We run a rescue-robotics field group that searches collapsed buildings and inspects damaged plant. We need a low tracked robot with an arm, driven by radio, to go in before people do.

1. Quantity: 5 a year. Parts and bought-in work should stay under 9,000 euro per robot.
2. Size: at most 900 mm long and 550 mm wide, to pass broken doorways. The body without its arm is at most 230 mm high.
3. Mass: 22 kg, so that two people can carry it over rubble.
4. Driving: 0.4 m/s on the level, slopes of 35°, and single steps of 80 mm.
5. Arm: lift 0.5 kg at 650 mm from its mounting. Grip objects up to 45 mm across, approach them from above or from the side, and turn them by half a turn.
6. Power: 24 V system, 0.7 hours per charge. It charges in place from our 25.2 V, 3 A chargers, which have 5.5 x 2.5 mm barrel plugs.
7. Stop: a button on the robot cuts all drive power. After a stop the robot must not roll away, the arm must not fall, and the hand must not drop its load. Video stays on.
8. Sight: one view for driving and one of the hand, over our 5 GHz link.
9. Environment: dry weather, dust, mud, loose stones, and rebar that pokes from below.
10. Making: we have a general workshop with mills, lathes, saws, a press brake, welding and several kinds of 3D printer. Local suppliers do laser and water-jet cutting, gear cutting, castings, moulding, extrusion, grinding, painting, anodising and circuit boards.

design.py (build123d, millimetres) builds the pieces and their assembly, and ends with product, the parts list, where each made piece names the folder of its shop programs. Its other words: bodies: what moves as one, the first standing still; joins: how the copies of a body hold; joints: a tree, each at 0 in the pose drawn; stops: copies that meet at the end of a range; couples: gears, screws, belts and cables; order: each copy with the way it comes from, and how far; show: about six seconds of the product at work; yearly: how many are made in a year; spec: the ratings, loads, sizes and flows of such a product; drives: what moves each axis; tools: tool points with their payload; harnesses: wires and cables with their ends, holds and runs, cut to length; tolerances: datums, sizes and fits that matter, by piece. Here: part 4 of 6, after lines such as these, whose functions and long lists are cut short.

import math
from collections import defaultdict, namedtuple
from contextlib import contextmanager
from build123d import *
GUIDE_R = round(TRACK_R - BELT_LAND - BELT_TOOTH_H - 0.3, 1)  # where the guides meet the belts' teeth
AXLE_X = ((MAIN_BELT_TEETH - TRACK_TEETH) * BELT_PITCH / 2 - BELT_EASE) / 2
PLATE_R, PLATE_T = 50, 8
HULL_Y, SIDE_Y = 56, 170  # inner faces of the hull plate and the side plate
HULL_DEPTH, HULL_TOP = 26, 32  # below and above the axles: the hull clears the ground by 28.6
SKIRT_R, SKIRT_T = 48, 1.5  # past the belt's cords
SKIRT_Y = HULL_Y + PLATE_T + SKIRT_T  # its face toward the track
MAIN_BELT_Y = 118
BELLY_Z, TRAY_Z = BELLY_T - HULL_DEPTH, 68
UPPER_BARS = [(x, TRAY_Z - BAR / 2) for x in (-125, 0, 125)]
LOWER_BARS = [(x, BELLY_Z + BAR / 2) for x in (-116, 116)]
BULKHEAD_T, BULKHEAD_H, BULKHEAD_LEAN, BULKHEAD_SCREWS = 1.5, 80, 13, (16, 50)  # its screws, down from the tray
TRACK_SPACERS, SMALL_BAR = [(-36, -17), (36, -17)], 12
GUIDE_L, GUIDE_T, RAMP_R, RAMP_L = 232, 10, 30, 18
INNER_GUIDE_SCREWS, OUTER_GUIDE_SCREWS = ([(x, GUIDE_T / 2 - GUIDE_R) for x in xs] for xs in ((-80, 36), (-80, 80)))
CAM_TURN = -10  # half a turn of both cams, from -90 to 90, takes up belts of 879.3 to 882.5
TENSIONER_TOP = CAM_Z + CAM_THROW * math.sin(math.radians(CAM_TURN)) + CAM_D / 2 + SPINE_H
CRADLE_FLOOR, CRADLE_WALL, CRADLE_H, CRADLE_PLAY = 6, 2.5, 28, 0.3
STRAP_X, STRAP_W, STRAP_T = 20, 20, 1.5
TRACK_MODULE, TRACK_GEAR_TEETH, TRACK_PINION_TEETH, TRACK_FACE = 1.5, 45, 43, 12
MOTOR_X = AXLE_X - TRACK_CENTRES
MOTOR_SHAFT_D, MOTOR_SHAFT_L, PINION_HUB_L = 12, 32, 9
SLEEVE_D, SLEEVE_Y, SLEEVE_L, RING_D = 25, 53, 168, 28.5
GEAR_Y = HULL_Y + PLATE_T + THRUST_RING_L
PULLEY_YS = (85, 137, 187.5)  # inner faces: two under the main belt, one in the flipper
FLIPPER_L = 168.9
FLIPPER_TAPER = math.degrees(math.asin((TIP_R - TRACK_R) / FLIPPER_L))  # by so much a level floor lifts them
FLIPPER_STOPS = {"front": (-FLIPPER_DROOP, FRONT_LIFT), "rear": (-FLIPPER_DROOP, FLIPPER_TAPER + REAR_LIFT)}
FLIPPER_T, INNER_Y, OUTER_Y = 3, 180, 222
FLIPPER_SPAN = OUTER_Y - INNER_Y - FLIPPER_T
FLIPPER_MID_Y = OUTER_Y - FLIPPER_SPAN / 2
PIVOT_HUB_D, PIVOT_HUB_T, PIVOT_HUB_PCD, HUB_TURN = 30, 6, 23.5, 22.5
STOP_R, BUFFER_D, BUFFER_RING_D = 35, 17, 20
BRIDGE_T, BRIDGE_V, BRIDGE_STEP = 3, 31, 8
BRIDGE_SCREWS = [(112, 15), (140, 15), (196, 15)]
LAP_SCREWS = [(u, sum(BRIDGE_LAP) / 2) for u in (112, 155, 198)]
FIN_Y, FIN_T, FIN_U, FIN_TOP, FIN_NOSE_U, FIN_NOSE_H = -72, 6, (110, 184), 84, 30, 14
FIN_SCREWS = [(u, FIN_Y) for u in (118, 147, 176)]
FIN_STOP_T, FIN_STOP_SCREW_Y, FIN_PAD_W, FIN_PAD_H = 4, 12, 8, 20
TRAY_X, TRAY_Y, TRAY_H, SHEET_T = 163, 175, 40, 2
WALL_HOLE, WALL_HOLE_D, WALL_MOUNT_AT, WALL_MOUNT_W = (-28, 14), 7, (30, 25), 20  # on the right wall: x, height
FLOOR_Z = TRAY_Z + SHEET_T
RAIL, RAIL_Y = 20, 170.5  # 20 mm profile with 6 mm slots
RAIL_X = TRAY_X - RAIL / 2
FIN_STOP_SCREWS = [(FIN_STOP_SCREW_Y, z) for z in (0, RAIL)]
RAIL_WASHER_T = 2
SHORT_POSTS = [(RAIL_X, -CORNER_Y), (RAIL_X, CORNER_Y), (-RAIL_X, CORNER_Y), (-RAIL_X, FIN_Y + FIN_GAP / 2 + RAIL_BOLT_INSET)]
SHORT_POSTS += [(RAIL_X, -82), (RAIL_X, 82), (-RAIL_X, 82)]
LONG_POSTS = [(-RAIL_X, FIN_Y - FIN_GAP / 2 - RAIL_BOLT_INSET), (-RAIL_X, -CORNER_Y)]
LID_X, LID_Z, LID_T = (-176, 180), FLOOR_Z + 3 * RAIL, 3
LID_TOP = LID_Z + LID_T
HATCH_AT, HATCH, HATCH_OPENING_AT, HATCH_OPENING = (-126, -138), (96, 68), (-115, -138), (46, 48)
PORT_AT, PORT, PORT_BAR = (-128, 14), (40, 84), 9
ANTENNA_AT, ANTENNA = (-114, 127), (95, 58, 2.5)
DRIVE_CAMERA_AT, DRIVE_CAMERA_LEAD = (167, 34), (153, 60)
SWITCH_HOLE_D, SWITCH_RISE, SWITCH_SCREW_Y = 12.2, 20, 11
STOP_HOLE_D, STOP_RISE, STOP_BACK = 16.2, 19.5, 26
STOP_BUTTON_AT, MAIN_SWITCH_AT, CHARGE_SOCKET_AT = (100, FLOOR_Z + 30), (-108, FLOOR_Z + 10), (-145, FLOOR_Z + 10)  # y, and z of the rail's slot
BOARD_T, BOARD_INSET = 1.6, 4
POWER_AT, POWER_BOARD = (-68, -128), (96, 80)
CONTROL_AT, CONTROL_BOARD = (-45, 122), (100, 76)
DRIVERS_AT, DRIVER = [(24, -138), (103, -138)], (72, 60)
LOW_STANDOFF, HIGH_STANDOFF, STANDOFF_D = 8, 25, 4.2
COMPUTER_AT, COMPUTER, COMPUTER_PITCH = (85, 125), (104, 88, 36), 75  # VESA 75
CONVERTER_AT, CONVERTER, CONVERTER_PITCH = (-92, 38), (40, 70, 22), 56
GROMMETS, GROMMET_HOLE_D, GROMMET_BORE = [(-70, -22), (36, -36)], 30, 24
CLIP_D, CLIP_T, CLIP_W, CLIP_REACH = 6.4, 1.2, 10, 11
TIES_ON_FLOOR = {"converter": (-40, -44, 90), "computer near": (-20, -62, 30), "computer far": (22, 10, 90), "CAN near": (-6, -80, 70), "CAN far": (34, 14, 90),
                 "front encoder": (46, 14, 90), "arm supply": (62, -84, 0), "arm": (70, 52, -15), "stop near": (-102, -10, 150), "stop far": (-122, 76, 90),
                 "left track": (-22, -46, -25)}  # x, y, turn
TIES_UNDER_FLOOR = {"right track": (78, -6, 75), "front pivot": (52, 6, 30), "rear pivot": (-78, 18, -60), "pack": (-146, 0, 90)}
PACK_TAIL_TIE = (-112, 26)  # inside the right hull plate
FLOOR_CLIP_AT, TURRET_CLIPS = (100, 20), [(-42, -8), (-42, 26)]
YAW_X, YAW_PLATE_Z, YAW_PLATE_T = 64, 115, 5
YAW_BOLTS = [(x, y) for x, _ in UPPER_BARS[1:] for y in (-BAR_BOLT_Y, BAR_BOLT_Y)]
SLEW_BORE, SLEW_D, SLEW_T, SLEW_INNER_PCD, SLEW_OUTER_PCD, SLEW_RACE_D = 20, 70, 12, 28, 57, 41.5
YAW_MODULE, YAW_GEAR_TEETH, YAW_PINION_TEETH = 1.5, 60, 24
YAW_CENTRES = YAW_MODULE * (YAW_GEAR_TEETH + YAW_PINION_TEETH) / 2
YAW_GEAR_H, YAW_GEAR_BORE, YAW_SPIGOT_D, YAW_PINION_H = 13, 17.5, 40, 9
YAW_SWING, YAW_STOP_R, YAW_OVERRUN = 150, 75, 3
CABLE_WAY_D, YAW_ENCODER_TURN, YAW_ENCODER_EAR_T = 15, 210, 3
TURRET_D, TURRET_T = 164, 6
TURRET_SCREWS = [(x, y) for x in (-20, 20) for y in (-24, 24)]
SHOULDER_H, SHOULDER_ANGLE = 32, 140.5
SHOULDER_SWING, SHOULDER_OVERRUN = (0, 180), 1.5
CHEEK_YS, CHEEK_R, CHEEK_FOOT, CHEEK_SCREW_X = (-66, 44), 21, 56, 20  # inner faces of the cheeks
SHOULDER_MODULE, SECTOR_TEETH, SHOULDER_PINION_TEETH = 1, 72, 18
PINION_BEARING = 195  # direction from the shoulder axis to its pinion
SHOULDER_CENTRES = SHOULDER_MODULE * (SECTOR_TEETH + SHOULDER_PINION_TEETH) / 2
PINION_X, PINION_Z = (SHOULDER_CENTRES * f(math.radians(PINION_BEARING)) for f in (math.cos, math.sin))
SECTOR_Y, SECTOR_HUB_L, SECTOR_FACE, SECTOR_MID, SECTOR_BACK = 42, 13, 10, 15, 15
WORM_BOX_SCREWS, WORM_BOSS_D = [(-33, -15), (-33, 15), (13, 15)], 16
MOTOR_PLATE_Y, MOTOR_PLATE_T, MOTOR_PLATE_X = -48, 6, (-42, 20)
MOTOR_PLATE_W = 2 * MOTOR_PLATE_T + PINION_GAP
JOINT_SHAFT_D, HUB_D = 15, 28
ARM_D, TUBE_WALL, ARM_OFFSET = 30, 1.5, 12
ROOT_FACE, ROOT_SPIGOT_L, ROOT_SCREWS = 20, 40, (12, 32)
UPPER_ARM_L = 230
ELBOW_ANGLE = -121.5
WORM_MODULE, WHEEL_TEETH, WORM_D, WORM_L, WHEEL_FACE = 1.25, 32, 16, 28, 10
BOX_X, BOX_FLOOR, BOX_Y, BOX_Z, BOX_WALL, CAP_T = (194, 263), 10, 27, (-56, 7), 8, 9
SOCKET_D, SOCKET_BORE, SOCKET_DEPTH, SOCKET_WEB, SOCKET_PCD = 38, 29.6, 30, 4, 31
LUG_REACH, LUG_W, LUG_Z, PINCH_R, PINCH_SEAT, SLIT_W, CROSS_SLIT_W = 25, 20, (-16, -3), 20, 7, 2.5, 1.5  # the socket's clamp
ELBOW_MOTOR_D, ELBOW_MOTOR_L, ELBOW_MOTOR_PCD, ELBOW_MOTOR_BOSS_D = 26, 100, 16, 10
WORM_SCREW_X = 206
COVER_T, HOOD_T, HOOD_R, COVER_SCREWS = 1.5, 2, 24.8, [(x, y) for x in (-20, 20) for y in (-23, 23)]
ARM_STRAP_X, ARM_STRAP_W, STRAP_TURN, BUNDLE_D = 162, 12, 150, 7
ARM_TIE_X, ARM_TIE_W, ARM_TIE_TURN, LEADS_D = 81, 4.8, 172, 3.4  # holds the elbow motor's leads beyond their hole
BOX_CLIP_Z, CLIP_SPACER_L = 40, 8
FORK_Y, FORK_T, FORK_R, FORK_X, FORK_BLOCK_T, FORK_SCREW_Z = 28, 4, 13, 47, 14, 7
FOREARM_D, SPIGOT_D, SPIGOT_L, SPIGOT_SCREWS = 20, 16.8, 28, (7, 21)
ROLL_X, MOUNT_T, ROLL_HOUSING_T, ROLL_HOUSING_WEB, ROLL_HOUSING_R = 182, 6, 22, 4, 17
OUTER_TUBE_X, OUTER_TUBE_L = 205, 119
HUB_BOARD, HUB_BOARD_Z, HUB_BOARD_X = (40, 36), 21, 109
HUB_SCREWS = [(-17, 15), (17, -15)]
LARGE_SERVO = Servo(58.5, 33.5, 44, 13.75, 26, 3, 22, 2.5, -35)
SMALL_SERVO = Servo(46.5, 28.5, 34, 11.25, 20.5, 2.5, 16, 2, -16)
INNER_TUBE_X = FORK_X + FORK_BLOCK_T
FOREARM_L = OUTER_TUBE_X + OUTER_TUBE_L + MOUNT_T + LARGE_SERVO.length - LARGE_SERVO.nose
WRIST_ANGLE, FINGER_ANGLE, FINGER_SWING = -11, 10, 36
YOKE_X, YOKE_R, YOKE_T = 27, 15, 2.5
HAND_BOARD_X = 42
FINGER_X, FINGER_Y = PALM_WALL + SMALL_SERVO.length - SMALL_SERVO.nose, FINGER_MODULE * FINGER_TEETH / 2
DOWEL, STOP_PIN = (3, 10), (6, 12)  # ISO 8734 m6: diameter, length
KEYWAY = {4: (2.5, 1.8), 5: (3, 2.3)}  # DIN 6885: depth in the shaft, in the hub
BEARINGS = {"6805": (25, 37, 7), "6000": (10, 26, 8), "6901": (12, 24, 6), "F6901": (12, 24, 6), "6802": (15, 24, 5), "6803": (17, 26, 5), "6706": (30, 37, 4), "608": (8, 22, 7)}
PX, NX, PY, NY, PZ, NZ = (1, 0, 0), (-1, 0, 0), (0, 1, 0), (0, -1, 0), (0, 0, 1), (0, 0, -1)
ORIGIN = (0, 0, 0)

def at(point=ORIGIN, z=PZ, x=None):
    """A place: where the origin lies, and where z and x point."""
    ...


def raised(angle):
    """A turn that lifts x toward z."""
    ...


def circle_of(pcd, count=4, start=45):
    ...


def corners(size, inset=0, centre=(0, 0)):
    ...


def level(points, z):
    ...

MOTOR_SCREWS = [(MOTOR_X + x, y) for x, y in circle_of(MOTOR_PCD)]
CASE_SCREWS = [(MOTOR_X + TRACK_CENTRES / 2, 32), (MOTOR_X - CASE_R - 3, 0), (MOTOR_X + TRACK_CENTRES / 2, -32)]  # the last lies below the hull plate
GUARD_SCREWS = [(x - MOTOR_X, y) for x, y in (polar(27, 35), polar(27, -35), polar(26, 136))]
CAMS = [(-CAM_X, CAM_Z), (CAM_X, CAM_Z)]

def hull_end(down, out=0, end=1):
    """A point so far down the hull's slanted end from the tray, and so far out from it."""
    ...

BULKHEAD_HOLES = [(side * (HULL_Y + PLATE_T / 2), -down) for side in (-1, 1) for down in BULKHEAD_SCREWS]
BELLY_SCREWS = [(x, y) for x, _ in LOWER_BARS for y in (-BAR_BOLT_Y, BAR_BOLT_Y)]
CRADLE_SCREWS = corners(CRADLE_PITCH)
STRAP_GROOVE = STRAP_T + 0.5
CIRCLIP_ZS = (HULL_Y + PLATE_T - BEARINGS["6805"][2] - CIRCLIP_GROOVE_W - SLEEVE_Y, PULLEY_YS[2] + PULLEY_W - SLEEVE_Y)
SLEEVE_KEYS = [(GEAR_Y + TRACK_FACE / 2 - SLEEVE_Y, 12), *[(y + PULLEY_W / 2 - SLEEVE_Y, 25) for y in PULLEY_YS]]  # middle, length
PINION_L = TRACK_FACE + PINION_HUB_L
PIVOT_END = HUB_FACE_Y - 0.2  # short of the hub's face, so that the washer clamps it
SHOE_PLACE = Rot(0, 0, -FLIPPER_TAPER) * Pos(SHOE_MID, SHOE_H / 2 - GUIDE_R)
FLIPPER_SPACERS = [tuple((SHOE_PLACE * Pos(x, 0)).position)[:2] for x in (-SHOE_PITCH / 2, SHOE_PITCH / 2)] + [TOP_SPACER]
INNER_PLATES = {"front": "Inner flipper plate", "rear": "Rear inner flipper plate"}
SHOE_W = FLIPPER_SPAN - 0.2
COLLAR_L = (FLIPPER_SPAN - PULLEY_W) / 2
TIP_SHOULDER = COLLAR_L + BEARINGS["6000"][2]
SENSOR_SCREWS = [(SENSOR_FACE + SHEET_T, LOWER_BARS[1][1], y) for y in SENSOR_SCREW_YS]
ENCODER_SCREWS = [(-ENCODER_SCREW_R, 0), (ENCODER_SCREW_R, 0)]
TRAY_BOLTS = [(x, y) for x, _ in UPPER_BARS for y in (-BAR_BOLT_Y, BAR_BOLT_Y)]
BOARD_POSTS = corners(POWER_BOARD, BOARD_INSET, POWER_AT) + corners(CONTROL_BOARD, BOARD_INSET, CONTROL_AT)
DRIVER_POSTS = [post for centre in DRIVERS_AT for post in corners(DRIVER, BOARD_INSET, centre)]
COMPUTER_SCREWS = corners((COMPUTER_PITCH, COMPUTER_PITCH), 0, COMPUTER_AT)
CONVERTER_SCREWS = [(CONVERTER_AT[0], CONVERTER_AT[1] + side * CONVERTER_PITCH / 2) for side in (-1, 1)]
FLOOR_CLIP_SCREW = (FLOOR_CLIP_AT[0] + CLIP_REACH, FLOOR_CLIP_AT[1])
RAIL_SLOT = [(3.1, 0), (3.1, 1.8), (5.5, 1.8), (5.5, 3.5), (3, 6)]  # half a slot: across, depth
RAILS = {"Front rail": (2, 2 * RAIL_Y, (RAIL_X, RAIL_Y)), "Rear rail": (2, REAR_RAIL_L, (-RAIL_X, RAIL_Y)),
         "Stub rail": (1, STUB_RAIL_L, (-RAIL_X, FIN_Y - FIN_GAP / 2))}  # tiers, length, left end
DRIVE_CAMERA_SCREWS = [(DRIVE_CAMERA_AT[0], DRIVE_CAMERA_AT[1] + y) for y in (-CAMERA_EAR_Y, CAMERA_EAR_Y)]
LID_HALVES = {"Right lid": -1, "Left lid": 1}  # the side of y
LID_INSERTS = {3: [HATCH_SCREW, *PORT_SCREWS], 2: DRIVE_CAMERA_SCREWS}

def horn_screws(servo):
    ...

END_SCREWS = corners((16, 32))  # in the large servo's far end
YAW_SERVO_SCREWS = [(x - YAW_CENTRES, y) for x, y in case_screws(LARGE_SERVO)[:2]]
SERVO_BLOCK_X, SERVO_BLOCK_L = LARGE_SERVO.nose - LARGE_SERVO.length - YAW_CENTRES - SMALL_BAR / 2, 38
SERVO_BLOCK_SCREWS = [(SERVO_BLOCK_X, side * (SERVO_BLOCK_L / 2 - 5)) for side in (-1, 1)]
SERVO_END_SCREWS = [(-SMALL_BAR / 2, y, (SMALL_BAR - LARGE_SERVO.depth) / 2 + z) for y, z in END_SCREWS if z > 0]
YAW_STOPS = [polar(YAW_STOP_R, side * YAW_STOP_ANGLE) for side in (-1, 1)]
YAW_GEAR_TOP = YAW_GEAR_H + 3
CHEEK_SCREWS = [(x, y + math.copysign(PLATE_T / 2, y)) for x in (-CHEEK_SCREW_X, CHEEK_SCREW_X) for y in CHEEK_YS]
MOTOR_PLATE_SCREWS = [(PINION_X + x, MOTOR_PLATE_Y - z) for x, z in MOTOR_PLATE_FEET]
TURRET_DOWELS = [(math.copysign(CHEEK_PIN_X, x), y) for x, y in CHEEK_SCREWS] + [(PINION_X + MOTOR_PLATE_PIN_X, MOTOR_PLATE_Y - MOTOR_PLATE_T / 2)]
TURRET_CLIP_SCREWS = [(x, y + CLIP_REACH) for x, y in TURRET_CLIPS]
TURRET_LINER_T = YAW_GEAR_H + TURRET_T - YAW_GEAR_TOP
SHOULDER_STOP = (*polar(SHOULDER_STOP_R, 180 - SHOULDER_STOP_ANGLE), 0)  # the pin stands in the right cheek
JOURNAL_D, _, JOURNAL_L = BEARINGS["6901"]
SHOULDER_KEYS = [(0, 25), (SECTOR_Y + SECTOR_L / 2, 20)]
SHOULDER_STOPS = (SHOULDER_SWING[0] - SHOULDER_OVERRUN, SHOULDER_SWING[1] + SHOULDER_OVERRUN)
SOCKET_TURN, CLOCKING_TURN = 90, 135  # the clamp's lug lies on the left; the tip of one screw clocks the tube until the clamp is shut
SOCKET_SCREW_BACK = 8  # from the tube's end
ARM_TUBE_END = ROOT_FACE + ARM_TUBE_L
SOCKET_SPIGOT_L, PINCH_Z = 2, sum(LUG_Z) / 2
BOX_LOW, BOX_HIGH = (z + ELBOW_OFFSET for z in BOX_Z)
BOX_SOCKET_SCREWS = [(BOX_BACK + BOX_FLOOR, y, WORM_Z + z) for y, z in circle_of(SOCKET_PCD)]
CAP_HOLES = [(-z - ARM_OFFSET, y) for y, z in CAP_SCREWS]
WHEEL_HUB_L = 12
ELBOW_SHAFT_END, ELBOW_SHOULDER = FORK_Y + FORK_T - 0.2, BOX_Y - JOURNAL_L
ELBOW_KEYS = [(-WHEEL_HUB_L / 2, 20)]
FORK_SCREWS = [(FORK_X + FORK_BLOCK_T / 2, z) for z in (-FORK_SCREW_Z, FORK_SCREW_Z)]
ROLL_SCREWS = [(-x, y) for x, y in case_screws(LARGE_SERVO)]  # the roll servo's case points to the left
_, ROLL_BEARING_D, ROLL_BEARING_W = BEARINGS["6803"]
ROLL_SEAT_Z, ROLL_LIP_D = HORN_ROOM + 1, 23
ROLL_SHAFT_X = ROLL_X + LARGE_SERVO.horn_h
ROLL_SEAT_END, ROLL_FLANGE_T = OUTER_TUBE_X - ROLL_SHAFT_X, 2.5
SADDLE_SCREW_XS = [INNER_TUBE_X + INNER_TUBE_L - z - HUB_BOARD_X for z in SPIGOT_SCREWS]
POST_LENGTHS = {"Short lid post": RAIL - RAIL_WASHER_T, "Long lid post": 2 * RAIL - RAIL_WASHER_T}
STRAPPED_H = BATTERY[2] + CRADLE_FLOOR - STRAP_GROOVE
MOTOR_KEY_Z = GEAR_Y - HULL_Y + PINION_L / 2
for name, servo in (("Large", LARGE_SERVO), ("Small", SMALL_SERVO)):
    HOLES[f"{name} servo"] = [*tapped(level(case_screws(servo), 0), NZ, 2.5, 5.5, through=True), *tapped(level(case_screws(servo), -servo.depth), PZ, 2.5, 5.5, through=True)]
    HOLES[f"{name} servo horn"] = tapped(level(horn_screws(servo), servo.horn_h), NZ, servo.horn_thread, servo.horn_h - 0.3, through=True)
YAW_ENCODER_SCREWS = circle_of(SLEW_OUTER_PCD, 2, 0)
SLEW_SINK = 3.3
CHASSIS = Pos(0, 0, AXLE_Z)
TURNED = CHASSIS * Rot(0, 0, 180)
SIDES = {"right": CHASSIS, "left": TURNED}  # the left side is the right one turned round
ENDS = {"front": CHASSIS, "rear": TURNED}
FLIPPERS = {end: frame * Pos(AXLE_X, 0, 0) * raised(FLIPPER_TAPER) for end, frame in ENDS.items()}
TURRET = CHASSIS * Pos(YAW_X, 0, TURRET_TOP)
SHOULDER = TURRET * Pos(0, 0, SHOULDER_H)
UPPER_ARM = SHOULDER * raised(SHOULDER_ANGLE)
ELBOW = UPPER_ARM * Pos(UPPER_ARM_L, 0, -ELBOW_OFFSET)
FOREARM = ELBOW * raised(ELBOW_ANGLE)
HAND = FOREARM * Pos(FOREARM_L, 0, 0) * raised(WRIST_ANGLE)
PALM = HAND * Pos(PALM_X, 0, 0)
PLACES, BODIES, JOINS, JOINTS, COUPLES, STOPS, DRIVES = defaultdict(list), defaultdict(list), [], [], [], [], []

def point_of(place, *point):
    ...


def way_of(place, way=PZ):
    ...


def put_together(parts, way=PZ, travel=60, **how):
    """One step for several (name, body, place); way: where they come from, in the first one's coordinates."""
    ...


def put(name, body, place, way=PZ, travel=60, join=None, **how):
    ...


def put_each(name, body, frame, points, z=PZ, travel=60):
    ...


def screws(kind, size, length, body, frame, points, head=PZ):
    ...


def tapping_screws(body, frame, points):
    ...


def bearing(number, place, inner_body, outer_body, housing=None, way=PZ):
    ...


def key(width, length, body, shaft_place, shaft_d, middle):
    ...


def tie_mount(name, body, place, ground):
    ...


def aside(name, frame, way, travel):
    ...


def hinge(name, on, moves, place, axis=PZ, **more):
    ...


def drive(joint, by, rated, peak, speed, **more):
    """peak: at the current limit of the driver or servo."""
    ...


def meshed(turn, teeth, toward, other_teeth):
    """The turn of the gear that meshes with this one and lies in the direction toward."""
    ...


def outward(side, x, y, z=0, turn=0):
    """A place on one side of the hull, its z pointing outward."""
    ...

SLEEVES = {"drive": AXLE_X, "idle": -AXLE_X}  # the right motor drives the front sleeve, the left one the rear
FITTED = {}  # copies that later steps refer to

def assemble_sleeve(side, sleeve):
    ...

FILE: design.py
def assemble_hull_side(side, end):
    """A hull plate with its track's drive, and the lower cross member at the driven end."""
    plate_at, skirt_at = outward(side, 0, HULL_Y), outward(side, 0, HULL_Y + PLATE_T)
    shaft_at = outward(side, MOTOR_X, HULL_Y, turn=meshed(FLIPPER_TAPER, TRACK_GEAR_TEETH, 180, TRACK_PINION_TEETH))
    plate, rotor = put("Hull plate", "chassis", plate_at), f"{side} pinion"
    for sleeve, x in SLEEVES.items():
        FITTED[side, sleeve, "bearing"] = bearing("6805", plate_at * Pos(x, 0, PLATE_T - BEARINGS["6805"][2]), f"{side} {sleeve} sleeve", "chassis", plate)
        hinge(f"{side} track" if sleeve == "drive" else f"{side} idler", "chassis", f"{side} {sleeve} sleeve", Pos(point_of(outward(side, x, MAIN_BELT_Y))), PY)
    motor = put_together([("Track motor", "chassis", outward(side, MOTOR_X, HULL_Y)), ("Track motor shaft", rotor, shaft_at)], NZ)
    screws("Sunk", 4, 16, "chassis", plate_at, level(MOTOR_SCREWS, PLATE_T))
    with aside(f"{end} sensor bar", plate_at, NZ, 60):
        bracket_at = outward(side, AXLE_X, 0)
        encoder_at = bracket_at * at(ORIGIN, NZ, NY)
        put("Cross member", "chassis", SIDES[side] * Pos(LOWER_BARS[1][0], 0, LOWER_BARS[1][1]))
        put("Sensor bracket", "chassis", bracket_at, PX)
        screws("Button", 3, 8, "chassis", bracket_at, SENSOR_SCREWS, PX)
        FITTED[end, "encoder"] = put_together([("Encoder", "chassis", encoder_at), ("Encoder hub", f"{end} flippers", encoder_at)])
        screws("Button", 3, 8, "chassis", encoder_at, level(ENCODER_SCREWS, -SHEET_T), NZ)
    screws("Sunk", 5, 16, "chassis", plate_at, level(LOWER_BARS[1:], PLATE_T))
    put("Track skirt", "chassis", skirt_at)
    put_together([("Track spacer", "chassis", skirt_at * Pos(*point)) for point in level(TRACK_SPACERS, SKIRT_T)])
    screws("Button", 5, 20, "chassis", plate_at, level(TRACK_SPACERS, 0), NZ)
    key(4, 20, rotor, shaft_at, MOTOR_SHAFT_D, MOTOR_KEY_Z)
    pinion_at = shaft_at * Pos(0, 0, GEAR_Y - HULL_Y)
    FITTED[side, "pinion"] = put("Track pinion", rotor, pinion_at)
    screws("Set", 4, 6, rotor, pinion_at, [(MOTOR_SHAFT_D / 2 + 1.5 + 6, 0, PINION_L - PINION_HUB_L / 2)], PX)
    assemble_sleeve(side, "drive")
    screws("Button", 3, 16, "chassis", plate_at, level(CASE_SCREWS[:2], 0), NZ)
    screws("Button", 3, 8, "chassis", skirt_at, level(CASE_SCREWS[2:], 0), NZ)
    with aside(f"{side} motor guard", skirt_at, PZ, 60):
        guard_at = skirt_at * Pos(0, 0, SKIRT_T)
        guard = put("Motor guard", "chassis", guard_at)
        JOINS.extend([insert, guard, "press"] for insert in put_each("Long insert", "chassis", guard_at, level(GUARD_SCREWS, 0), NZ, 10))
    screws("Button", 3, 16, "chassis", plate_at, level(GUARD_SCREWS, 0), NZ)
    put("Belt guide", "chassis", skirt_at * at((0, GUIDE_T - GUIDE_R, SKIRT_T), NY, PX), PZ, 20)
    screws("Button", 4, 12, "chassis", skirt_at, level(INNER_GUIDE_SCREWS, 0), NZ)
    hinge(f"{side} motor", "chassis", rotor, Pos(point_of(pinion_at)), PY)
    drive(f"{side} track", motor, 8, 16, 640, brake=True)
    FITTED[side, "motor"] = motor[0]


def assemble_hull():
    assemble_hull_side("left", "rear")
    put_together([("Cross member", "chassis", CHASSIS * Pos(x, 0, z)) for x, z in UPPER_BARS], NY, 140)
    screws("Sunk", 5, 16, "chassis", outward("left", 0, HULL_Y), level(UPPER_BARS, PLATE_T))
    with aside("right hull side", CHASSIS, NY, 200):
        assemble_hull_side("right", "front")
        tie_mount("pack tail", "chassis", CHASSIS * at((PACK_TAIL_TIE[0], -HULL_Y, PACK_TAIL_TIE[1]), PY, PX), "Hull plate-2")
    screws("Sunk", 5, 16, "chassis", outward("right", 0, HULL_Y), level(UPPER_BARS, PLATE_T))
    for side in SIDES:
        screws("Button", 5, 20, "chassis", outward(side, 0, SKIRT_Y), level(LOWER_BARS[:1], 0))


def assemble_main_track(side):
    frame, side_at = SIDES[side], outward(side, 0, SIDE_Y)
    assemble_sleeve(side, "idle")
    put_together([("Tension cam", "chassis", outward(side, x, SKIRT_Y, z, turn)) for (x, z), turn in zip(CAMS, (180 - CAM_TURN, CAM_TURN))], PZ, 20)
    put("Belt tensioner", "chassis", frame * Pos(0, -MAIN_BELT_Y, TENSIONER_TOP), PZ, 40)
    belt = put("Main belt", "chassis", outward(side, 0, MAIN_BELT_Y), PZ, 170)
    with aside(f"{side} side plate", side_at, PZ, 70):
        plate = put("Side plate", "chassis", side_at)
        for sleeve, x in SLEEVES.items():
            JOINS.append([bearing("6805", side_at * Pos(x, 0, 0), f"{side} {sleeve} sleeve", "chassis", plate, NZ), FITTED[side, sleeve], "press"])
            stop_at = (math.copysign(AXLE_X - STOP_R, x), 0, PLATE_T)
            stop, = screws("Cap", 6, 8, "chassis", side_at, [stop_at])
            buffer, FITTED[side, sleeve, "buffer"] = put_together([(name, "chassis", side_at * Pos(*stop_at)) for name in ("Stop buffer", "Stop buffer ring")])
            JOINS.append([buffer, stop, "press"])
    COUPLES.append({"follows": f"{side} motor", "drive": f"{side} track", "ratio": -TRACK_GEAR_TEETH / TRACK_PINION_TEETH, "between": [FITTED[side, "pinion"], FITTED[side, "gear"]]})
    COUPLES.append({"follows": f"{side} idler", "drive": f"{side} track", "between": [FITTED[side, sleeve, "pulley"] for sleeve in reversed(SLEEVES)], "belt": belt})


def assemble_pivots():
    """The shafts line the four sleeves up, and only then are the side plates screwed tight."""
    for end, frame in FLIPPERS.items():
        put("Pivot shaft", f"{end} flippers", frame * at(ORIGIN, NY, PX), PZ, 2 * PIVOT_END + 20, join=(FITTED[end, "encoder"][1], "press"))
    for side in SIDES:
        screws("Button", 5, 12, "chassis", outward(side, 0, SIDE_Y), level(TRACK_SPACERS, PLATE_T))
        screws("Button", 4, 12, "chassis", outward(side, 0, SIDE_Y), level(OUTER_GUIDE_SCREWS, PLATE_T))
        put_each("Cam nut", "chassis", outward(side, 0, SIDE_Y), level(CAMS, PLATE_T), PZ, 15)

def assemble_flipper(end, sign):
    frame, body = FLIPPERS[end], f"{end} flippers"
    side = "right" if (end == "front") == (sign < 0) else "left"
    sleeve = "drive" if sign < 0 else "idle"
    wheel, sleeve_body, out, inward = f"{end} {side} tip", f"{side} {sleeve} sleeve", (0, sign, 0), (0, -sign, 0)
    across = lambda points, y: [(u, sign * y, v) for u, v in points]
    flat = lambda y, thickness: frame * at((0, sign * y + thickness * (sign > 0), 0), NY, PX)  # a piece drawn in u and v
    tip_at = frame * at((FLIPPER_L, sign * (INNER_Y + FLIPPER_T), 0), out, PX)
    on_axle = lambda y: outward(side, SLEEVES[sleeve], y, turn=FLIPPER_TAPER)

    def fasten(y, head):
        screws("Button", 4, 10, body, frame, across(FLIPPER_SPACERS, y), head)
        face_at = frame * at((FLIPPER_L, sign * y, 0), head)
        put("Washer M5", body, face_at, PZ, 10)
        screws("Button", 5, 12, body, face_at, [(0, 0, 1)])

    with aside(f"{end} {side} flipper", frame, out, 60):
        inner = put(INNER_PLATES[end], body, flat(INNER_Y, FLIPPER_T))
        put("Flipper bush", body, frame * at((0, sign * INNER_Y, 0), out), NZ, join=(inner, "press"))
        if end == "rear":
            JOINS.extend([nut, inner, "press"] for nut in put_each("Clinch nut", body, frame, across(BRIDGE_SCREWS, INNER_Y + FLIPPER_T), out, 10))
        put_each("Flipper spacer", body, frame, across(FLIPPER_SPACERS, INNER_Y + FLIPPER_T), out)
        with aside(wheel, tip_at, PZ, 60):
            tip_pulley = put("Tip pulley", wheel, tip_at * Pos(0, 0, COLLAR_L))
            first = bearing("6000", tip_at * Pos(0, 0, COLLAR_L), body, wheel, tip_pulley, NZ)
            axle = put("Tip axle", body, tip_at, join=(first, "press"))
            JOINS.append([bearing("6000", tip_at * Pos(0, 0, FLIPPER_SPAN - TIP_SHOULDER), body, wheel, tip_pulley), axle, "press"])
            put("Axle collar", body, tip_at, NZ, 15)
            put("Axle collar", body, tip_at * Pos(0, 0, FLIPPER_SPAN - COLLAR_L), PZ, 15)
        fasten(INNER_Y, inward)
        put("Guide shoe", body, flat(FLIPPER_MID_Y - SHOE_W / 2, SHOE_W) * SHOE_PLACE, (0, 0, -sign))
    key(5, SLEEVE_KEYS[3][1], sleeve_body, on_axle(SLEEVE_Y), SLEEVE_D, SLEEVE_KEYS[3][0])
    pulley = put("Track pulley", sleeve_body, on_axle(PULLEY_YS[2]))
    put("Circlip", sleeve_body, on_axle(SLEEVE_Y + CIRCLIP_ZS[1]), PZ, 15, join=(FITTED[side, sleeve], "snap"))
    belt = put("Flipper belt", body, flat(FLIPPER_MID_Y, 0), (0, 0, -sign))
    with aside(f"{end} {side} outer plate", frame, out, 60):
        hub_at = frame * at((0, sign * (OUTER_Y + FLIPPER_T), 0), out, PX)
        put("Outer flipper plate", body, flat(OUTER_Y, FLIPPER_T))
        put("Pivot hub", body, hub_at, PZ, 10)
        screws("Sunk", 3, 8, body, hub_at, level(circle_of(PIVOT_HUB_PCD, 4, HUB_TURN), -FLIPPER_T), NZ)
    fasten(OUTER_Y + FLIPPER_T, out)
    put("Pivot washer", body, hub_at * Pos(0, 0, PIVOT_HUB_T), PZ, 10)
    screws("Button", 6, 12, body, hub_at, [(0, 0, PIVOT_HUB_T + 2)])
    hinge(wheel, body, wheel, Pos(point_of(tip_at, 0, 0, FLIPPER_SPAN / 2)), PY)
    COUPLES.append({"follows": wheel, "drive": f"{side} track" if sleeve == "drive" else f"{side} idler", "between": [tip_pulley, pulley], "belt": belt})
    return [inner, FITTED[side, sleeve, "buffer"]]


def assemble_flippers(end):
    frame, body = FLIPPERS[end], f"{end} flippers"
    swing = [angle - FLIPPER_TAPER for angle in FLIPPER_STOPS[end]]
    hinge(body, "chassis", body, frame, NY, range=swing, holds_by="load")  # unpowered: the ground moves them
    for sign in (-1, 1):
        side = "right" if (end == "front") == (sign < 0) else "left"
        put("Journal ring", f"{side} {'drive' if sign < 0 else 'idle'} sleeve", frame * at((0, sign * (SIDE_Y + BEARINGS["6805"][2]), 0), (0, sign, 0)))
    stop = [assemble_flipper(end, sign) for sign in (-1, 1)][0]
    STOPS.extend({"joint": body, "at": angle, "between": stop} for angle in swing)


def assemble_bridge():
    frame, body = FLIPPERS["rear"], "rear flippers"
    face_down = lambda v: frame * at((0, 0, v), NZ, PX)

    def screw_end(sign):
        screws("Button", 4, 8, body, frame, [(u, sign * (INNER_Y - BRIDGE_T), v) for u, v in BRIDGE_SCREWS], (0, -sign, 0))

    put("Lower rear bridge", body, face_down(BRIDGE_V), NZ)
    screw_end(1)
    put_each("Bridge spacer", body, face_down(BRIDGE_V), level(LAP_SCREWS, 0), NZ, 10)
    put("Upper rear bridge", body, face_down(BRIDGE_V + BRIDGE_STEP), NZ)
    screws("Button", 4, 16, body, face_down(BRIDGE_V + BRIDGE_STEP), level(LAP_SCREWS, 0), NZ)
    put_each("Lock nut", body, face_down(BRIDGE_V), level(LAP_SCREWS, BRIDGE_T), PZ, 10)
    screw_end(-1)
    put("Fin", body, frame * at((0, FIN_T / 2 - FIN_Y, 0), NY, PX), PY, 30)
    screws("Button", 3, 8, body, face_down(BRIDGE_V), level(FIN_SCREWS, BRIDGE_T))


FLOOR = CHASSIS * Pos(0, 0, FLOOR_Z)
PAN = CHASSIS * Pos(0, 0, TRAY_Z)
LID = CHASSIS * Pos(0, 0, LID_TOP)
SWITCH_PLATES = [CHASSIS * at((RAIL / 2 - RAIL_X + SHEET_T, y, z), NX, NY) for y, z in (MAIN_SWITCH_AT, CHARGE_SOCKET_AT)]
MAIN_SWITCH, CHARGE_SOCKET = (plate * Pos(0, SWITCH_RISE, SHEET_T) for plate in SWITCH_PLATES)
STOP_PLATE = CHASSIS * at((-TRAY_X - 2 * RAIL_WASHER_T, *STOP_BUTTON_AT), NX, NY)  # outside the rail: the mushroom stands 14 proud of the lid's edge
STOP_BUTTON = STOP_PLATE * Pos(0, STOP_RISE, SHEET_T)
PANEL_SCREWS = [(side * SWITCH_SCREW_Y, 0) for side in (-1, 1)]


def rail_at(name):
    return FLOOR * at((*RAILS[name][2], 0), NY, PX)


def slot_nuts(face_at, points, way):
    """face_at: on the rail's face, its z pointing out."""
    put_together([("Slot nut", "chassis", face_at * Pos(*point)) for point in level(points, -RAIL_SLOT[1][1])], way, 100)


def assemble_rear_rails():
    stop_at = FLOOR * at((RAIL / 2 - RAIL_X, FIN_Y, RAIL / 2), PX, PY)
    with aside("rear rail", CHASSIS, PZ, 60):
        put("Rear rail", "chassis", rail_at("Rear rail"))
        slot_nuts(stop_at, FIN_STOP_SCREWS, NX)
        plate = put("Fin stop", "chassis", stop_at, PZ, 20)
        put_each("Washer M4", "chassis", stop_at, level(FIN_STOP_SCREWS, FIN_STOP_T), PZ, 10)
        screws("Button", 4, 10, "chassis", stop_at, level(FIN_STOP_SCREWS, FIN_STOP_T + 0.8))
        put("Fin pad", "chassis", TURNED * at((AXLE_X, FIN_PAD_W / 2 - FIN_Y, 0), NY, PX), PX, 30, join=(plate, "glue"))
        slot_nuts(STOP_PLATE * Pos(0, 0, -2 * RAIL_WASHER_T), PANEL_SCREWS, NX)
        for layer in (2, 1):
            put_each("Rail washer", "chassis", STOP_PLATE, level(PANEL_SCREWS, -layer * RAIL_WASHER_T), PZ, 10)
        with aside("stop button", STOP_PLATE, PZ, 40):
            put("Stop button plate", "chassis", STOP_PLATE)
            put("Stop button", "chassis", STOP_BUTTON, PZ, 40)
            put("Stop button nut", "chassis", STOP_BUTTON * at((0, 0, -SHEET_T), NZ, PX), PZ, 30)
        put_each("Washer M4", "chassis", STOP_PLATE, level(PANEL_SCREWS, SHEET_T), PZ, 10)
        screws("Button", 4, 12, "chassis", STOP_PLATE, level(PANEL_SCREWS, SHEET_T + 0.8))
    with aside("stub rail", CHASSIS, PZ, 60):
        put("Stub rail", "chassis", rail_at("Stub rail"))
        for plate_at, way in zip(SWITCH_PLATES, (PX, NX)):
            slot_nuts(plate_at * at((0, 0, SHEET_T), NZ, NX), PANEL_SCREWS, way)
            put("Switch plate", "chassis", plate_at, NZ, 20)
            put_each("Washer M4", "chassis", plate_at, level(PANEL_SCREWS, 0), NZ, 10)
            screws("Button", 4, 8, "chassis", plate_at, level(PANEL_SCREWS, -0.8), NZ)
        put("Main switch", "chassis", MAIN_SWITCH, NZ, 30)
        put("Panel nut", "chassis", MAIN_SWITCH, PZ, 30)
        put("Charge socket", "chassis", CHARGE_SOCKET, PZ, 40)
        put("Panel nut", "chassis", CHARGE_SOCKET * at((0, 0, -SHEET_T), NZ, PX), PZ, 25)


def assemble_tray():
    with aside("tray", CHASSIS, PZ, 100):
        pan = put("Tray pan", "chassis", PAN)
        for name, posts in (("Board standoff", BOARD_POSTS), ("Driver standoff", DRIVER_POSTS)):
            JOINS.extend([post, pan, "press"] for post in put_together([(name, "chassis", PAN * Pos(x, y)) for x, y in posts], NZ, 30))
        put("Clinch nut", "chassis", PAN * at((*FLOOR_CLIP_SCREW, 0), NZ), PZ, 10, join=(pan, "press"))
        JOINS.extend([grommet, pan, "snap"] for grommet in put_each("Grommet", "chassis", PAN, level(GROMMETS, 0), PZ, 15))
        for name, (x, y, turn) in (TIES_ON_FLOOR | TIES_UNDER_FLOOR).items():
            tie_mount(name, "chassis", PAN * Pos(x, y) * Rot(0, 0, turn) * (Pos(0, 0, SHEET_T) if name in TIES_ON_FLOOR else Rot(180, 0, 0)), pan)
        put("Front rail", "chassis", rail_at("Front rail"), PY)
        assemble_rear_rails()
        for name, posts in (("Short lid post", SHORT_POSTS), ("Long lid post", LONG_POSTS)):
            foot = LID_Z - POST_LENGTHS[name]
            put_each("Rail washer", "chassis", CHASSIS, level(posts, foot - RAIL_WASHER_T), PZ, 10)  # bridges the rail's slot
            put_each(name, "chassis", CHASSIS, level(posts, foot), PZ, 20)
            screws("Cap", 4, foot - TRAY_Z + 6, "chassis", PAN, level(posts, 0), NZ)
        put("Wall tie mount", "chassis", PAN * at((WALL_MOUNT_AT[0], -TRAY_Y, WALL_MOUNT_AT[1]), NY, PX), PZ, 10, join=(pan, "glue"))
        for name, centre, size in (("Power board", POWER_AT, POWER_BOARD), ("Control board", CONTROL_AT, CONTROL_BOARD)):
            put(name, "chassis", PAN * Pos(*centre, LOW_STANDOFF))
            screws("Button", 3, 6, "chassis", PAN, level(corners(size, BOARD_INSET, centre), LOW_STANDOFF + BOARD_T))
        for centre in DRIVERS_AT:
            driver_at = PAN * Pos(*centre, HIGH_STANDOFF)
            put_together([("Motor driver", "chassis", driver_at), ("Driver heat sink", "chassis", driver_at * Pos(0, 1, BOARD_T))])
            screws("Button", 3, 6, "chassis", driver_at, level(corners(DRIVER, BOARD_INSET), BOARD_T))
        for name, centre, holes in (("Computer", COMPUTER_AT, COMPUTER_SCREWS), ("Converter", CONVERTER_AT, CONVERTER_SCREWS)):
            put(name, "chassis", FLOOR * Pos(*centre))
            screws("Button", 4, 8, "chassis", PAN, level(holes, 0), NZ)
        put("Cable clip", "chassis", FLOOR * Pos(*FLOOR_CLIP_AT), PZ, 20)
        put("Washer M4", "chassis", FLOOR * Pos(*FLOOR_CLIP_SCREW, 2 * CLIP_T), PZ, 10)
        screws("Button", 4, 8, "chassis", FLOOR, [(*FLOOR_CLIP_SCREW, 2 * CLIP_T + 0.8)])
    screws("Button", 5, 12, "chassis", FLOOR, level(TRAY_BOLTS[:2], 0))
    put_each("Yaw post", "chassis", FLOOR, level(YAW_BOLTS, 0), PZ, 20)  # their studs hold the pan down


def servo(size, place, case_body, horn_body, way, turn=0, idler=False):
    depth, horn_at = (LARGE_SERVO if size == "Large" else SMALL_SERVO).depth, place * Rot(0, 0, turn)
    back = [(f"{size} servo horn", horn_body, horn_at * at((0, 0, -depth), NZ, PX))] * idler
    return put_together([(f"{size} servo", case_body, place), (f"{size} servo horn", horn_body, horn_at), *back], way)


YAW_PLATE = CHASSIS * Pos(YAW_X, 0, YAW_PLATE_Z)
YAW_SERVO = YAW_PLATE * Pos(-YAW_CENTRES, 0, 0)
YAW_ENCODER = YAW_PLATE * Rot(0, 0, YAW_ENCODER_TURN) * at((0, 0, -SLEW_T), NZ, PX)


def assemble_yaw():
    turn = meshed(0, YAW_GEAR_TEETH, 180, YAW_PINION_TEETH)
    pinion_at, slew_at = YAW_SERVO * Rot(0, 0, turn) * Pos(0, 0, LARGE_SERVO.horn_h), YAW_PLATE * Pos(0, 0, -SLEW_T)
    with aside("yaw unit", CHASSIS, PZ, 80):
        plate, block_at = put("Yaw plate", "chassis", YAW_PLATE), YAW_PLATE * Pos(SERVO_BLOCK_X, 0, -SMALL_BAR / 2)
        FITTED["yaw stops"] = [put("Stop pin", "chassis", YAW_PLATE * Pos(x, y), PZ, 15, join=(plate, "press")) for x, y in YAW_STOPS]
        inner = bearing("6706", YAW_SERVO * Pos(0, 0, YAW_PLATE_T - BEARINGS["6706"][2]), "yaw pinion", "chassis", plate)
        _, slewing = put_together([("Slewing outer ring", "chassis", slew_at), ("Slewing inner ring", "turret", slew_at)], NZ)
        screws("Cap", 3, 14, "chassis", YAW_ENCODER, level(circle_of(SLEW_OUTER_PCD, 2, 60) + circle_of(SLEW_OUTER_PCD, 2, 120), -SLEW_SINK))
        tube = put("Cable tube", "turret", YAW_PLATE, NZ, join=(slewing, "press"))
        _, hub = put_together([("Yaw encoder", "chassis", YAW_ENCODER), ("Yaw encoder hub", "turret", YAW_ENCODER)])
        JOINS.append([hub, tube, "press"])
        screws("Cap", 3, 20, "chassis", YAW_ENCODER, level(YAW_ENCODER_SCREWS, YAW_ENCODER_EAR_T))
        with aside("yaw servo", CHASSIS, NZ, 60):
            motor = servo("Large", YAW_SERVO, "chassis", "yaw pinion", NZ, turn)
            put("Servo block", "chassis", block_at, NX)
            screws("Cap", 2.5, 16, "chassis", block_at, SERVO_END_SCREWS, NX)
        pinion = put("Yaw pinion", "yaw pinion", pinion_at, join=(inner, "press"))  # its skirt centres the servo before that is screwed tight
        screws("Cap", 2.5, 8, "yaw pinion", pinion_at, level(horn_screws(LARGE_SERVO), YAW_PINION_H - 3.5))
        screws("Button", 2.5, 10, "chassis", YAW_PLATE, level(YAW_SERVO_SCREWS, YAW_PLATE_T))
        screws("Button", 4, 16, "chassis", YAW_PLATE, level(SERVO_BLOCK_SCREWS, YAW_PLATE_T))
        gear = put("Yaw gear", "turret", YAW_PLATE)
        screws("Cap", 3, 20, "turret", YAW_PLATE, level(circle_of(SLEW_INNER_PCD, 6, 0), YAW_GEAR_TOP - 3.5))
    screws("Sunk", 5, 16, "chassis", CHASSIS, level(YAW_BOLTS, YAW_PLATE_Z + YAW_PLATE_T))
    hinge("yaw", "chassis", "turret", YAW_PLATE, range=[-YAW_SWING, YAW_SWING])
    hinge("yaw servo", "chassis", "yaw pinion", YAW_SERVO)
    COUPLES.append({"follows": "yaw servo", "drive": "yaw", "ratio": -YAW_GEAR_TEETH / YAW_PINION_TEETH, "between": [pinion, gear]})
    drive("yaw", motor, 6, 11, 45)


def assemble_battery():
    belly_at, cradle_at = CHASSIS * Pos(0, 0, -HULL_DEPTH), CHASSIS * Pos(0, 0, BELLY_Z)
    with aside("battery plate", CHASSIS, NZ, 90):
        put("Belly plate", "chassis", belly_at)
        with aside("cradle", CHASSIS, PZ, 40):
            cradle = put("Battery cradle", "chassis", cradle_at)
            JOINS.extend([insert, cradle, "press"] for insert in put_each("Long insert", "chassis", cradle_at, level(CRADLE_SCREWS, 0), NZ, 10))
            pack = put("Battery", "chassis", cradle_at * Pos(0, 0, CRADLE_FLOOR))
            for side in (-1, 1):
                strap = put("Battery strap", "chassis", cradle_at * Pos(side * STRAP_X, 0, STRAP_GROOVE + STRAPPED_H / 2), in_place="tied")
                JOINS.extend([strap, held, "tie"] for held in (cradle, pack))
        screws("Sunk", 3, 8, "chassis", belly_at, level(CRADLE_SCREWS, 0), NZ)
    screws("Button", 5, 12, "chassis", belly_at, level(BELLY_SCREWS, 0), NZ)


def assemble_bulkhead(end):
    x, z = hull_end(0)
    face_at = ENDS[end] * Pos(x, 0, z) * raised(BULKHEAD_LEAN) * at(ORIGIN, PX, PY)
    tilt = {"at": point_of(face_at, 0, -BULKHEAD_H, BULKHEAD_T), "axis": way_of(face_at, PX), "angle": 10}
    put("Bulkhead", "chassis", face_at, turn=tilt, path=[way_of(face_at, (0, 20, 50))])
    screws("Button", 3, 8, "chassis", face_at, level(BULKHEAD_HOLES, BULKHEAD_T))


def assemble_lid():
    for name, side in LID_HALVES.items():
        with aside(name.lower(), CHASSIS, (0, side, 0), TRAY_Y + 10):
            lid = put(name, "chassis", CHASSIS * Pos(0, 0, LID_Z))
            inserts = [(f"Insert M{size}", "chassis", LID * Pos(x, y)) for size, points in LID_INSERTS.items() for x, y in points if side * y > 0]
            JOINS.extend([insert, lid, "press"] for insert in put_together(inserts, PZ, 10))  # set with heat
            if side > 0:
                put("Antenna", "chassis", LID * Pos(*ANTENNA_AT), join=(lid, "glue"))
                put("Drive camera", "chassis", LID * Pos(*DRIVE_CAMERA_AT))
                screws("Cap", 2, 5, "chassis", LID, level(DRIVE_CAMERA_SCREWS, 2))
    put("Fuse hatch", "chassis", LID * Pos(*HATCH_AT), PZ, 20)
    put("Port frame", "chassis", LID * Pos(*PORT_AT), NX, 90)
    screws("Button", 3, 5, "chassis", LID, level(LID_INSERTS[3], SHEET_T))
    screws("Button", 4, 10, "chassis", LID, [*level(SHORT_POSTS + LONG_POSTS[:1], 0), (*LONG_POSTS[1], SHEET_T)])


SHOULDER_MOTOR = SHOULDER * at((PINION_X, MOTOR_PLATE_Y, PINION_Z), NY, PX)
SHOULDER_ENCODER = SHOULDER * at((0, CHEEK_YS[1], 0), NY, PX)


def assemble_shoulder():
    arm, plate_at = "upper arm", TURRET * Pos(0, 0, -TURRET_T)
    shaft_at = UPPER_ARM * at(ORIGIN, NY, PZ)
    sector_at = shaft_at * Pos(0, 0, SECTOR_Y)
    rotor_at = SHOULDER_MOTOR * Rot(0, 0, meshed(SHOULDER_ANGLE + 90, SECTOR_TEETH, PINION_BEARING, SHOULDER_PINION_TEETH) % (360 / SHOULDER_PINION_TEETH) + 80)
    pinion_at = rotor_at * Pos(0, 0, MOTOR_PLATE_T + 0.5)
    key_top = JOINT_SHAFT_D / 2 + 5 - KEYWAY[5][0]
    put("Turret liner", "turret", TURRET * Pos(0, 0, -TURRET_LINER_T), PZ, 15)
    with aside("turret", CHASSIS, PZ, 60):
        shaft = put("Shoulder shaft", arm, shaft_at)
        for middle, length in SHOULDER_KEYS:
            key(5, length, arm, shaft_at, JOINT_SHAFT_D, middle)
        put("Arm root", arm, UPPER_ARM, PY, 80)
        screws("Set", 4, 4, arm, UPPER_ARM, [(0, 0, key_top + 4)])
        sector = put("Sector gear", arm, sector_at)
        screws("Set", 4, 4, arm, sector_at, [(key_top + 4, 0, SECTOR_HUB_L / 2)], PX)
        _, hub = put_together([("Encoder", "turret", SHOULDER_ENCODER), ("Encoder hub", arm, SHOULDER_ENCODER)], NZ)
        JOINS.append([hub, shaft, "press"])
        for y, name in zip(CHEEK_YS, ("right", "left")):
            sign = math.copysign(1, y)
            cheek_at = SHOULDER * at((0, y + sign * PLATE_T, 0), (0, -sign, 0), (sign, 0, 0))
            with aside(f"{name} cheek", cheek_at, NZ, 30):
                cheek = put("Shoulder cheek", "turret", cheek_at)
                JOINS.append([bearing("6901", cheek_at * Pos(0, 0, PLATE_T - JOURNAL_L), arm, "turret", cheek), shaft, "press"])
                if name == "right":
                    stop = put("Stop pin", "turret", cheek_at * Pos(*SHOULDER_STOP), PZ, 15, join=(cheek, "press"))
        screws("Cap", 3, 14, "turret", SHOULDER_ENCODER, level(ENCODER_SCREWS, -PLATE_T), NZ)
        with aside("shoulder drive", SHOULDER, (PINION_X / SHOULDER_CENTRES, 0, PINION_Z / SHOULDER_CENTRES), 60):
            fork = put("Motor plate", "turret", SHOULDER_MOTOR)
            motor = put_together([("Shoulder motor", "turret", SHOULDER_MOTOR), ("Shoulder motor shaft", "shoulder pinion", rotor_at)], NZ)
            screws("Sunk", 4, 12, "turret", SHOULDER_MOTOR, level(WORM_BOX_SCREWS, MOTOR_PLATE_T))
            with aside("shoulder pinion", SHOULDER_MOTOR, PZ, 30):
                pinion = put("Shoulder pinion", "shoulder pinion", pinion_at)
                JOINS.append([bearing("6802", SHOULDER_MOTOR * Pos(0, 0, MOTOR_PLATE_W - BEARINGS["6802"][2]), "shoulder pinion", "turret", fork), pinion, "press"])
        with aside("turret plate", plate_at, NZ, 60):
            plate = put("Turret plate", "turret", plate_at)
            JOINS.extend([dowel, plate, "press"] for dowel in put_each("Dowel", "turret", TURRET, level(TURRET_DOWELS, -DOWEL[1] / 2), PZ, 15))
            yaw_stop = put("Stop pin", "turret", TURRET * Pos(YAW_STOP_R, 0, -STOP_PIN[1]), NZ, 15, join=(plate, "press"))
        screws("Sunk", 4, 16, "turret", plate_at, level(CHEEK_SCREWS, 0), NZ)
        screws("Sunk", 3, 12, "turret", plate_at, level(MOTOR_PLATE_SCREWS, 0), NZ)
        put_together([("Cable clip", "turret", TURRET * Pos(x, y) * Rot(0, 0, 90)) for x, y in TURRET_CLIPS], PZ, 12)
        screws("Button", 4, 8, "turret", TURRET, level(TURRET_CLIP_SCREWS, 2 * CLIP_T))
    screws("Sunk", 4, 12, "turret", TURRET, level(TURRET_SCREWS, 0))
    hinge("shoulder", "turret", arm, SHOULDER, NY, range=[angle - SHOULDER_ANGLE for angle in SHOULDER_SWING])
    STOPS.extend({"joint": "shoulder", "at": angle - SHOULDER_ANGLE, "between": [sector, stop]} for angle in SHOULDER_STOPS)
    STOPS.extend({"joint": "yaw", "at": side * (YAW_SWING + YAW_OVERRUN), "between": [yaw_stop, pin]} for side, pin in zip((-1, 1), FITTED["yaw stops"]))
    hinge("shoulder motor", "turret", "shoulder pinion", SHOULDER_MOTOR)
    COUPLES.append({"follows": "shoulder motor", "drive": "shoulder", "ratio": -SECTOR_TEETH / SHOULDER_PINION_TEETH, "between": [pinion, sector]})
    drive("shoulder", motor, 18, 30, 30)


def along_arm(x):
    """A place on the upper arm tube's axis; its x points to the elbow's side."""
    return UPPER_ARM * at((x, 0, -ARM_OFFSET), PX, NZ)


ELBOW_ENCODER = ELBOW * at((0, BOX_Y - BOX_WALL, 0), NY, PX)

def assemble_elbow():
    arm, socket_at, cap_at = "upper arm", along_arm(ARM_TUBE_END), along_arm(BOX_X[1])
    clamp_at = socket_at * Rot(0, 0, SOCKET_TURN)
    worm_turn = Rot(0, 0, (ELBOW_ANGLE - 90) * WHEEL_TEETH)
    worm_at, shaft_at = along_arm(UPPER_ARM_L) * worm_turn, FOREARM * at(ORIGIN, PY, PX)
    wheel_at = shaft_at * Pos(0, 0, -WHEEL_HUB_L - WHEEL_FACE / 2)
    tube = put("Upper arm tube", arm, along_arm(ROOT_FACE))
    screws("Cap", 4, 6, arm, along_arm(ROOT_FACE), [(ARM_D / 2, 0, z) for z in ROOT_SCREWS], PX)
    with aside("elbow", UPPER_ARM, PX, 120):
        box = put("Elbow box", arm, ELBOW)
        foot = bearing("6901", along_arm(BOX_X[0] + SOCKET_SPIGOT_L), "worm", arm, box, NZ)
        with aside("worm", worm_at, PZ, 90):  # both bearings are pressed before the motor's socket shuts the anvil's way
            worm = put("Worm", "worm", worm_at, join=(foot, "press"))
            JOINS.append([bearing("608", cap_at, "worm", arm), worm, "press"])
        with aside("elbow drive", UPPER_ARM, NX, 40):
            socket = put("Motor socket", arm, clamp_at, join=(tube, "clamp"))
            motor = put_together([("Elbow motor", arm, socket_at), ("Elbow motor shaft", "worm", socket_at * worm_turn)], NZ)
            screws("Cap", 2.5, 8, arm, socket_at, level(circle_of(ELBOW_MOTOR_PCD, 4, 0), SOCKET_WEB))
        screws("Cap", 3, 14, arm, ELBOW, BOX_SOCKET_SCREWS, PX)
        screws("Set", 4, 4, "worm", worm_at, [(2.5 + 4, 0, WORM_SCREW_X - UPPER_ARM_L)], PX)
        _, hub = put_together([("Encoder", arm, ELBOW_ENCODER), ("Encoder hub", "forearm", ELBOW_ENCODER)], NY)
        screws("Sunk", 3, 16, arm, ELBOW_ENCODER, level(ENCODER_SCREWS, -BOX_WALL), NZ)
        wheel = put("Worm wheel", "forearm", wheel_at, way_of(wheel_at.inverse() * ELBOW, NZ))
        with aside("elbow shaft", shaft_at, NZ, 70):
            shaft = put("Elbow shaft", "forearm", shaft_at, join=(hub, "press"))
            key(5, ELBOW_KEYS[0][1], "forearm", shaft_at, JOINT_SHAFT_D, ELBOW_KEYS[0][0])
        for way in (PY, NY):
            JOINS.append([bearing("F6901", ELBOW * at(Vector(way) * ELBOW_SHOULDER, way), "forearm", arm, box), shaft, "press"])
        screws("Set", 4, 4, "forearm", wheel_at, [(JOINT_SHAFT_D / 2 + 5 - KEYWAY[5][0] + 4, 0, WHEEL_HUB_L / 2)], PX)
        put("Elbow cap", arm, cap_at, PZ, 30, join=("Bearing 608 outer ring-1", "glue"))  # anaerobic retaining compound of medium strength, with activator
        screws("Sunk", 3, 16, arm, cap_at, level(CAP_HOLES, CAP_T))
        hood_at = ELBOW * at((0, 0, BOX_LOW), NZ, PX)
        put("Elbow hood", arm, hood_at, PZ, 20)
        screws("Button", 3, 8, arm, hood_at, level(COVER_SCREWS, HOOD_T))
    screws("Button", 3, 6, arm, clamp_at * Rot(0, 0, CLOCKING_TURN), [(SOCKET_D / 2, 0, -SOCKET_SCREW_BACK)], PX)
    screws("Cap", 4, 16, arm, clamp_at, [(PINCH_R, PINCH_SEAT, PINCH_Z)], PY)
    clip_at = ELBOW * at((0, -BOX_Y, BOX_CLIP_Z), NY, PX)
    put("Clip spacer", arm, clip_at * Pos(CLIP_REACH, 0, 0), PZ, 15)
    put("Cable clip", arm, clip_at * Pos(0, 0, CLIP_SPACER_L), PZ, 15)
    screws("Button", 4, 16, arm, clip_at, [(CLIP_REACH, 0, CLIP_SPACER_L + 2 * CLIP_T)])
    put("Arm strap", arm, along_arm(ARM_STRAP_X) * Rot(0, 0, STRAP_TURN), join=(socket, "tie"), in_place="tied")
    put("Arm tie", arm, along_arm(ARM_TIE_X) * Rot(0, 0, ARM_TIE_TURN), join=(tube, "tie"), in_place="tied")
    hinge("elbow", arm, "forearm", ELBOW, NY, range=[-170 - ELBOW_ANGLE, -ELBOW_ANGLE])
    hinge("elbow motor", arm, "worm", worm_at)
    COUPLES.append({"follows": "elbow motor", "drive": "elbow", "ratio": WHEEL_TEETH, "between": [worm, wheel]})
    drive("elbow", motor, 9, 15, 40)


def along_forearm(x, way=PX, x_way=PZ):
    return FOREARM * at((x, 0, 0), way, x_way)


ROLL_SERVO = FOREARM * at((ROLL_X, 0, 0), PX, NY)
PITCH_SERVO = FOREARM * at((FOREARM_L, -LARGE_SERVO.depth / 2, 0), NY, PX)
HAND_SERVO = HAND * at((YOKE_X + SMALL_SERVO.depth, 0, 0), PX, PZ)
GRIP_SERVO = PALM * Pos(FINGER_X, FINGER_Y, SMALL_SERVO.depth / 2)
FOREARM_BOARD, HAND_BOARD = FOREARM * Pos(HUB_BOARD_X, 0, HUB_BOARD_Z), HAND * Pos(HAND_BOARD_X, 0, HUB_BOARD_Z)


def assemble_forearm():
    inner, outer = "forearm", "outer forearm"
    on_top = lambda xs, rise=0: [(x, 0, FOREARM_D / 2 + rise) for x in xs]
    for sign in (-1, 1):
        out = (0, sign, 0)
        face_at = FOREARM * at((0, sign * (FORK_Y + FORK_T), 0), out, PX)
        put("Fork shim", inner, FOREARM * at((0, sign * BOX_Y, 0), out), PZ, 20)  # through it the fork holds the bearing in its seat
        put("Fork cheek", inner, face_at * Pos(0, 0, -FORK_T), PZ, 20)
        put("Fork washer", inner, face_at, PZ, 10)
        screws("Button", 5, 10, inner, face_at, [(0, 0, 1.2)])
        if sign < 0:
            put("Fork block", inner, along_forearm(FORK_X))
        screws("Button", 4, 12, inner, face_at, level(FORK_SCREWS, 0))
    put("Inner forearm tube", inner, along_forearm(INNER_TUBE_X))
    screws("Cap", 4, 10, inner, FOREARM, on_top(INNER_TUBE_X + x for x in SPIGOT_SCREWS))
    with aside("roll unit", FOREARM, PX, 50):
        mount_at, housing_at, shaft_at = along_forearm(ROLL_X - LARGE_SERVO.depth, NX, PY), along_forearm(ROLL_X, PX, PY), along_forearm(ROLL_SHAFT_X)
        motor = servo("Large", ROLL_SERVO, inner, outer, PZ)
        tie_mount("roll servo", inner, ROLL_SERVO * at((LARGE_SERVO.nose, 0, -LARGE_SERVO.depth / 2), PX, PY), motor[0])
        put("Roll mount", inner, mount_at)
        screws("Cap", 2.5, 10, inner, mount_at, level(ROLL_SCREWS, MOUNT_T))
        shaft = put("Roll shaft", outer, shaft_at)
        screws("Cap", 2.5, 5, outer, shaft_at, level(horn_screws(LARGE_SERVO), ROLL_FLANGE_T))
        with aside("roll housing", FOREARM, PX, 60):  # slides on with anaerobic retaining compound of medium strength, so no press force goes through the servo
            housing = put("Roll housing", inner, housing_at)
            JOINS.append([bearing("6803", housing_at * Pos(0, 0, ROLL_SEAT_Z), outer, inner, housing), shaft, "glue"])
            put("Roll spacer", inner, housing_at * Pos(0, 0, ROLL_SEAT_Z + ROLL_BEARING_W), PZ, 20)
            JOINS.append([bearing("6803", housing_at * Pos(0, 0, ROLL_HOUSING_T - ROLL_BEARING_W), outer, inner, housing), shaft, "glue"])
        screws("Cap", 2.5, 8, inner, housing_at, level(ROLL_SCREWS[:2], ROLL_HOUSING_WEB))
        screws("Cap", 2.5, 25, inner, housing_at, level(ROLL_SCREWS[2:], ROLL_HOUSING_T))
    put("Board saddle", inner, FOREARM * Pos(HUB_BOARD_X, 0, 0))
    put_each("Saddle sleeve", inner, FOREARM, on_top(HUB_BOARD_X + x for x in SADDLE_SCREW_XS), PZ, 15)
    screws("Button", 4, 12, inner, FOREARM, on_top([HUB_BOARD_X + x for x in SADDLE_SCREW_XS], 3))
    put("Forearm board", inner, FOREARM_BOARD)
    tapping_screws(inner, FOREARM_BOARD, level(HUB_SCREWS, BOARD_T))
    put("Elbow cover", "upper arm", ELBOW * Pos(0, 0, BOX_HIGH), PZ, 10)  # once the encoder is plugged
    screws("Button", 3, 6, "upper arm", ELBOW, level(COVER_SCREWS, BOX_HIGH + COVER_T))
    put("Outer forearm tube", outer, along_forearm(OUTER_TUBE_X))
    screws("Button", 4, 10, outer, FOREARM, on_top(OUTER_TUBE_X + x for x in SPIGOT_SCREWS))
    hinge("forearm roll", inner, outer, ROLL_SERVO, range=[-150, 150])
    drive("forearm roll", motor, 2.5, 3.5, 90)
    tube_end = OUTER_TUBE_X + OUTER_TUBE_L
    with aside("wrist servo", FOREARM, PX, 50):
        flange_at = along_forearm(tube_end + MOUNT_T, NX)
        motor = servo("Large", PITCH_SERVO, outer, "wrist", PX, WRIST_ANGLE, idler=True)
        put("Wrist flange", outer, flange_at)
        screws("Cap", 2.5, 10, outer, flange_at, level(END_SCREWS, MOUNT_T))
    screws("Button", 4, 10, outer, FOREARM, on_top(tube_end - x for x in SPIGOT_SCREWS))
    hinge("wrist pitch", outer, "wrist", HAND, NY, range=[-90 - WRIST_ANGLE, 90 - WRIST_ANGLE])
    drive("wrist pitch", motor, 2.5, 3.5, 90)
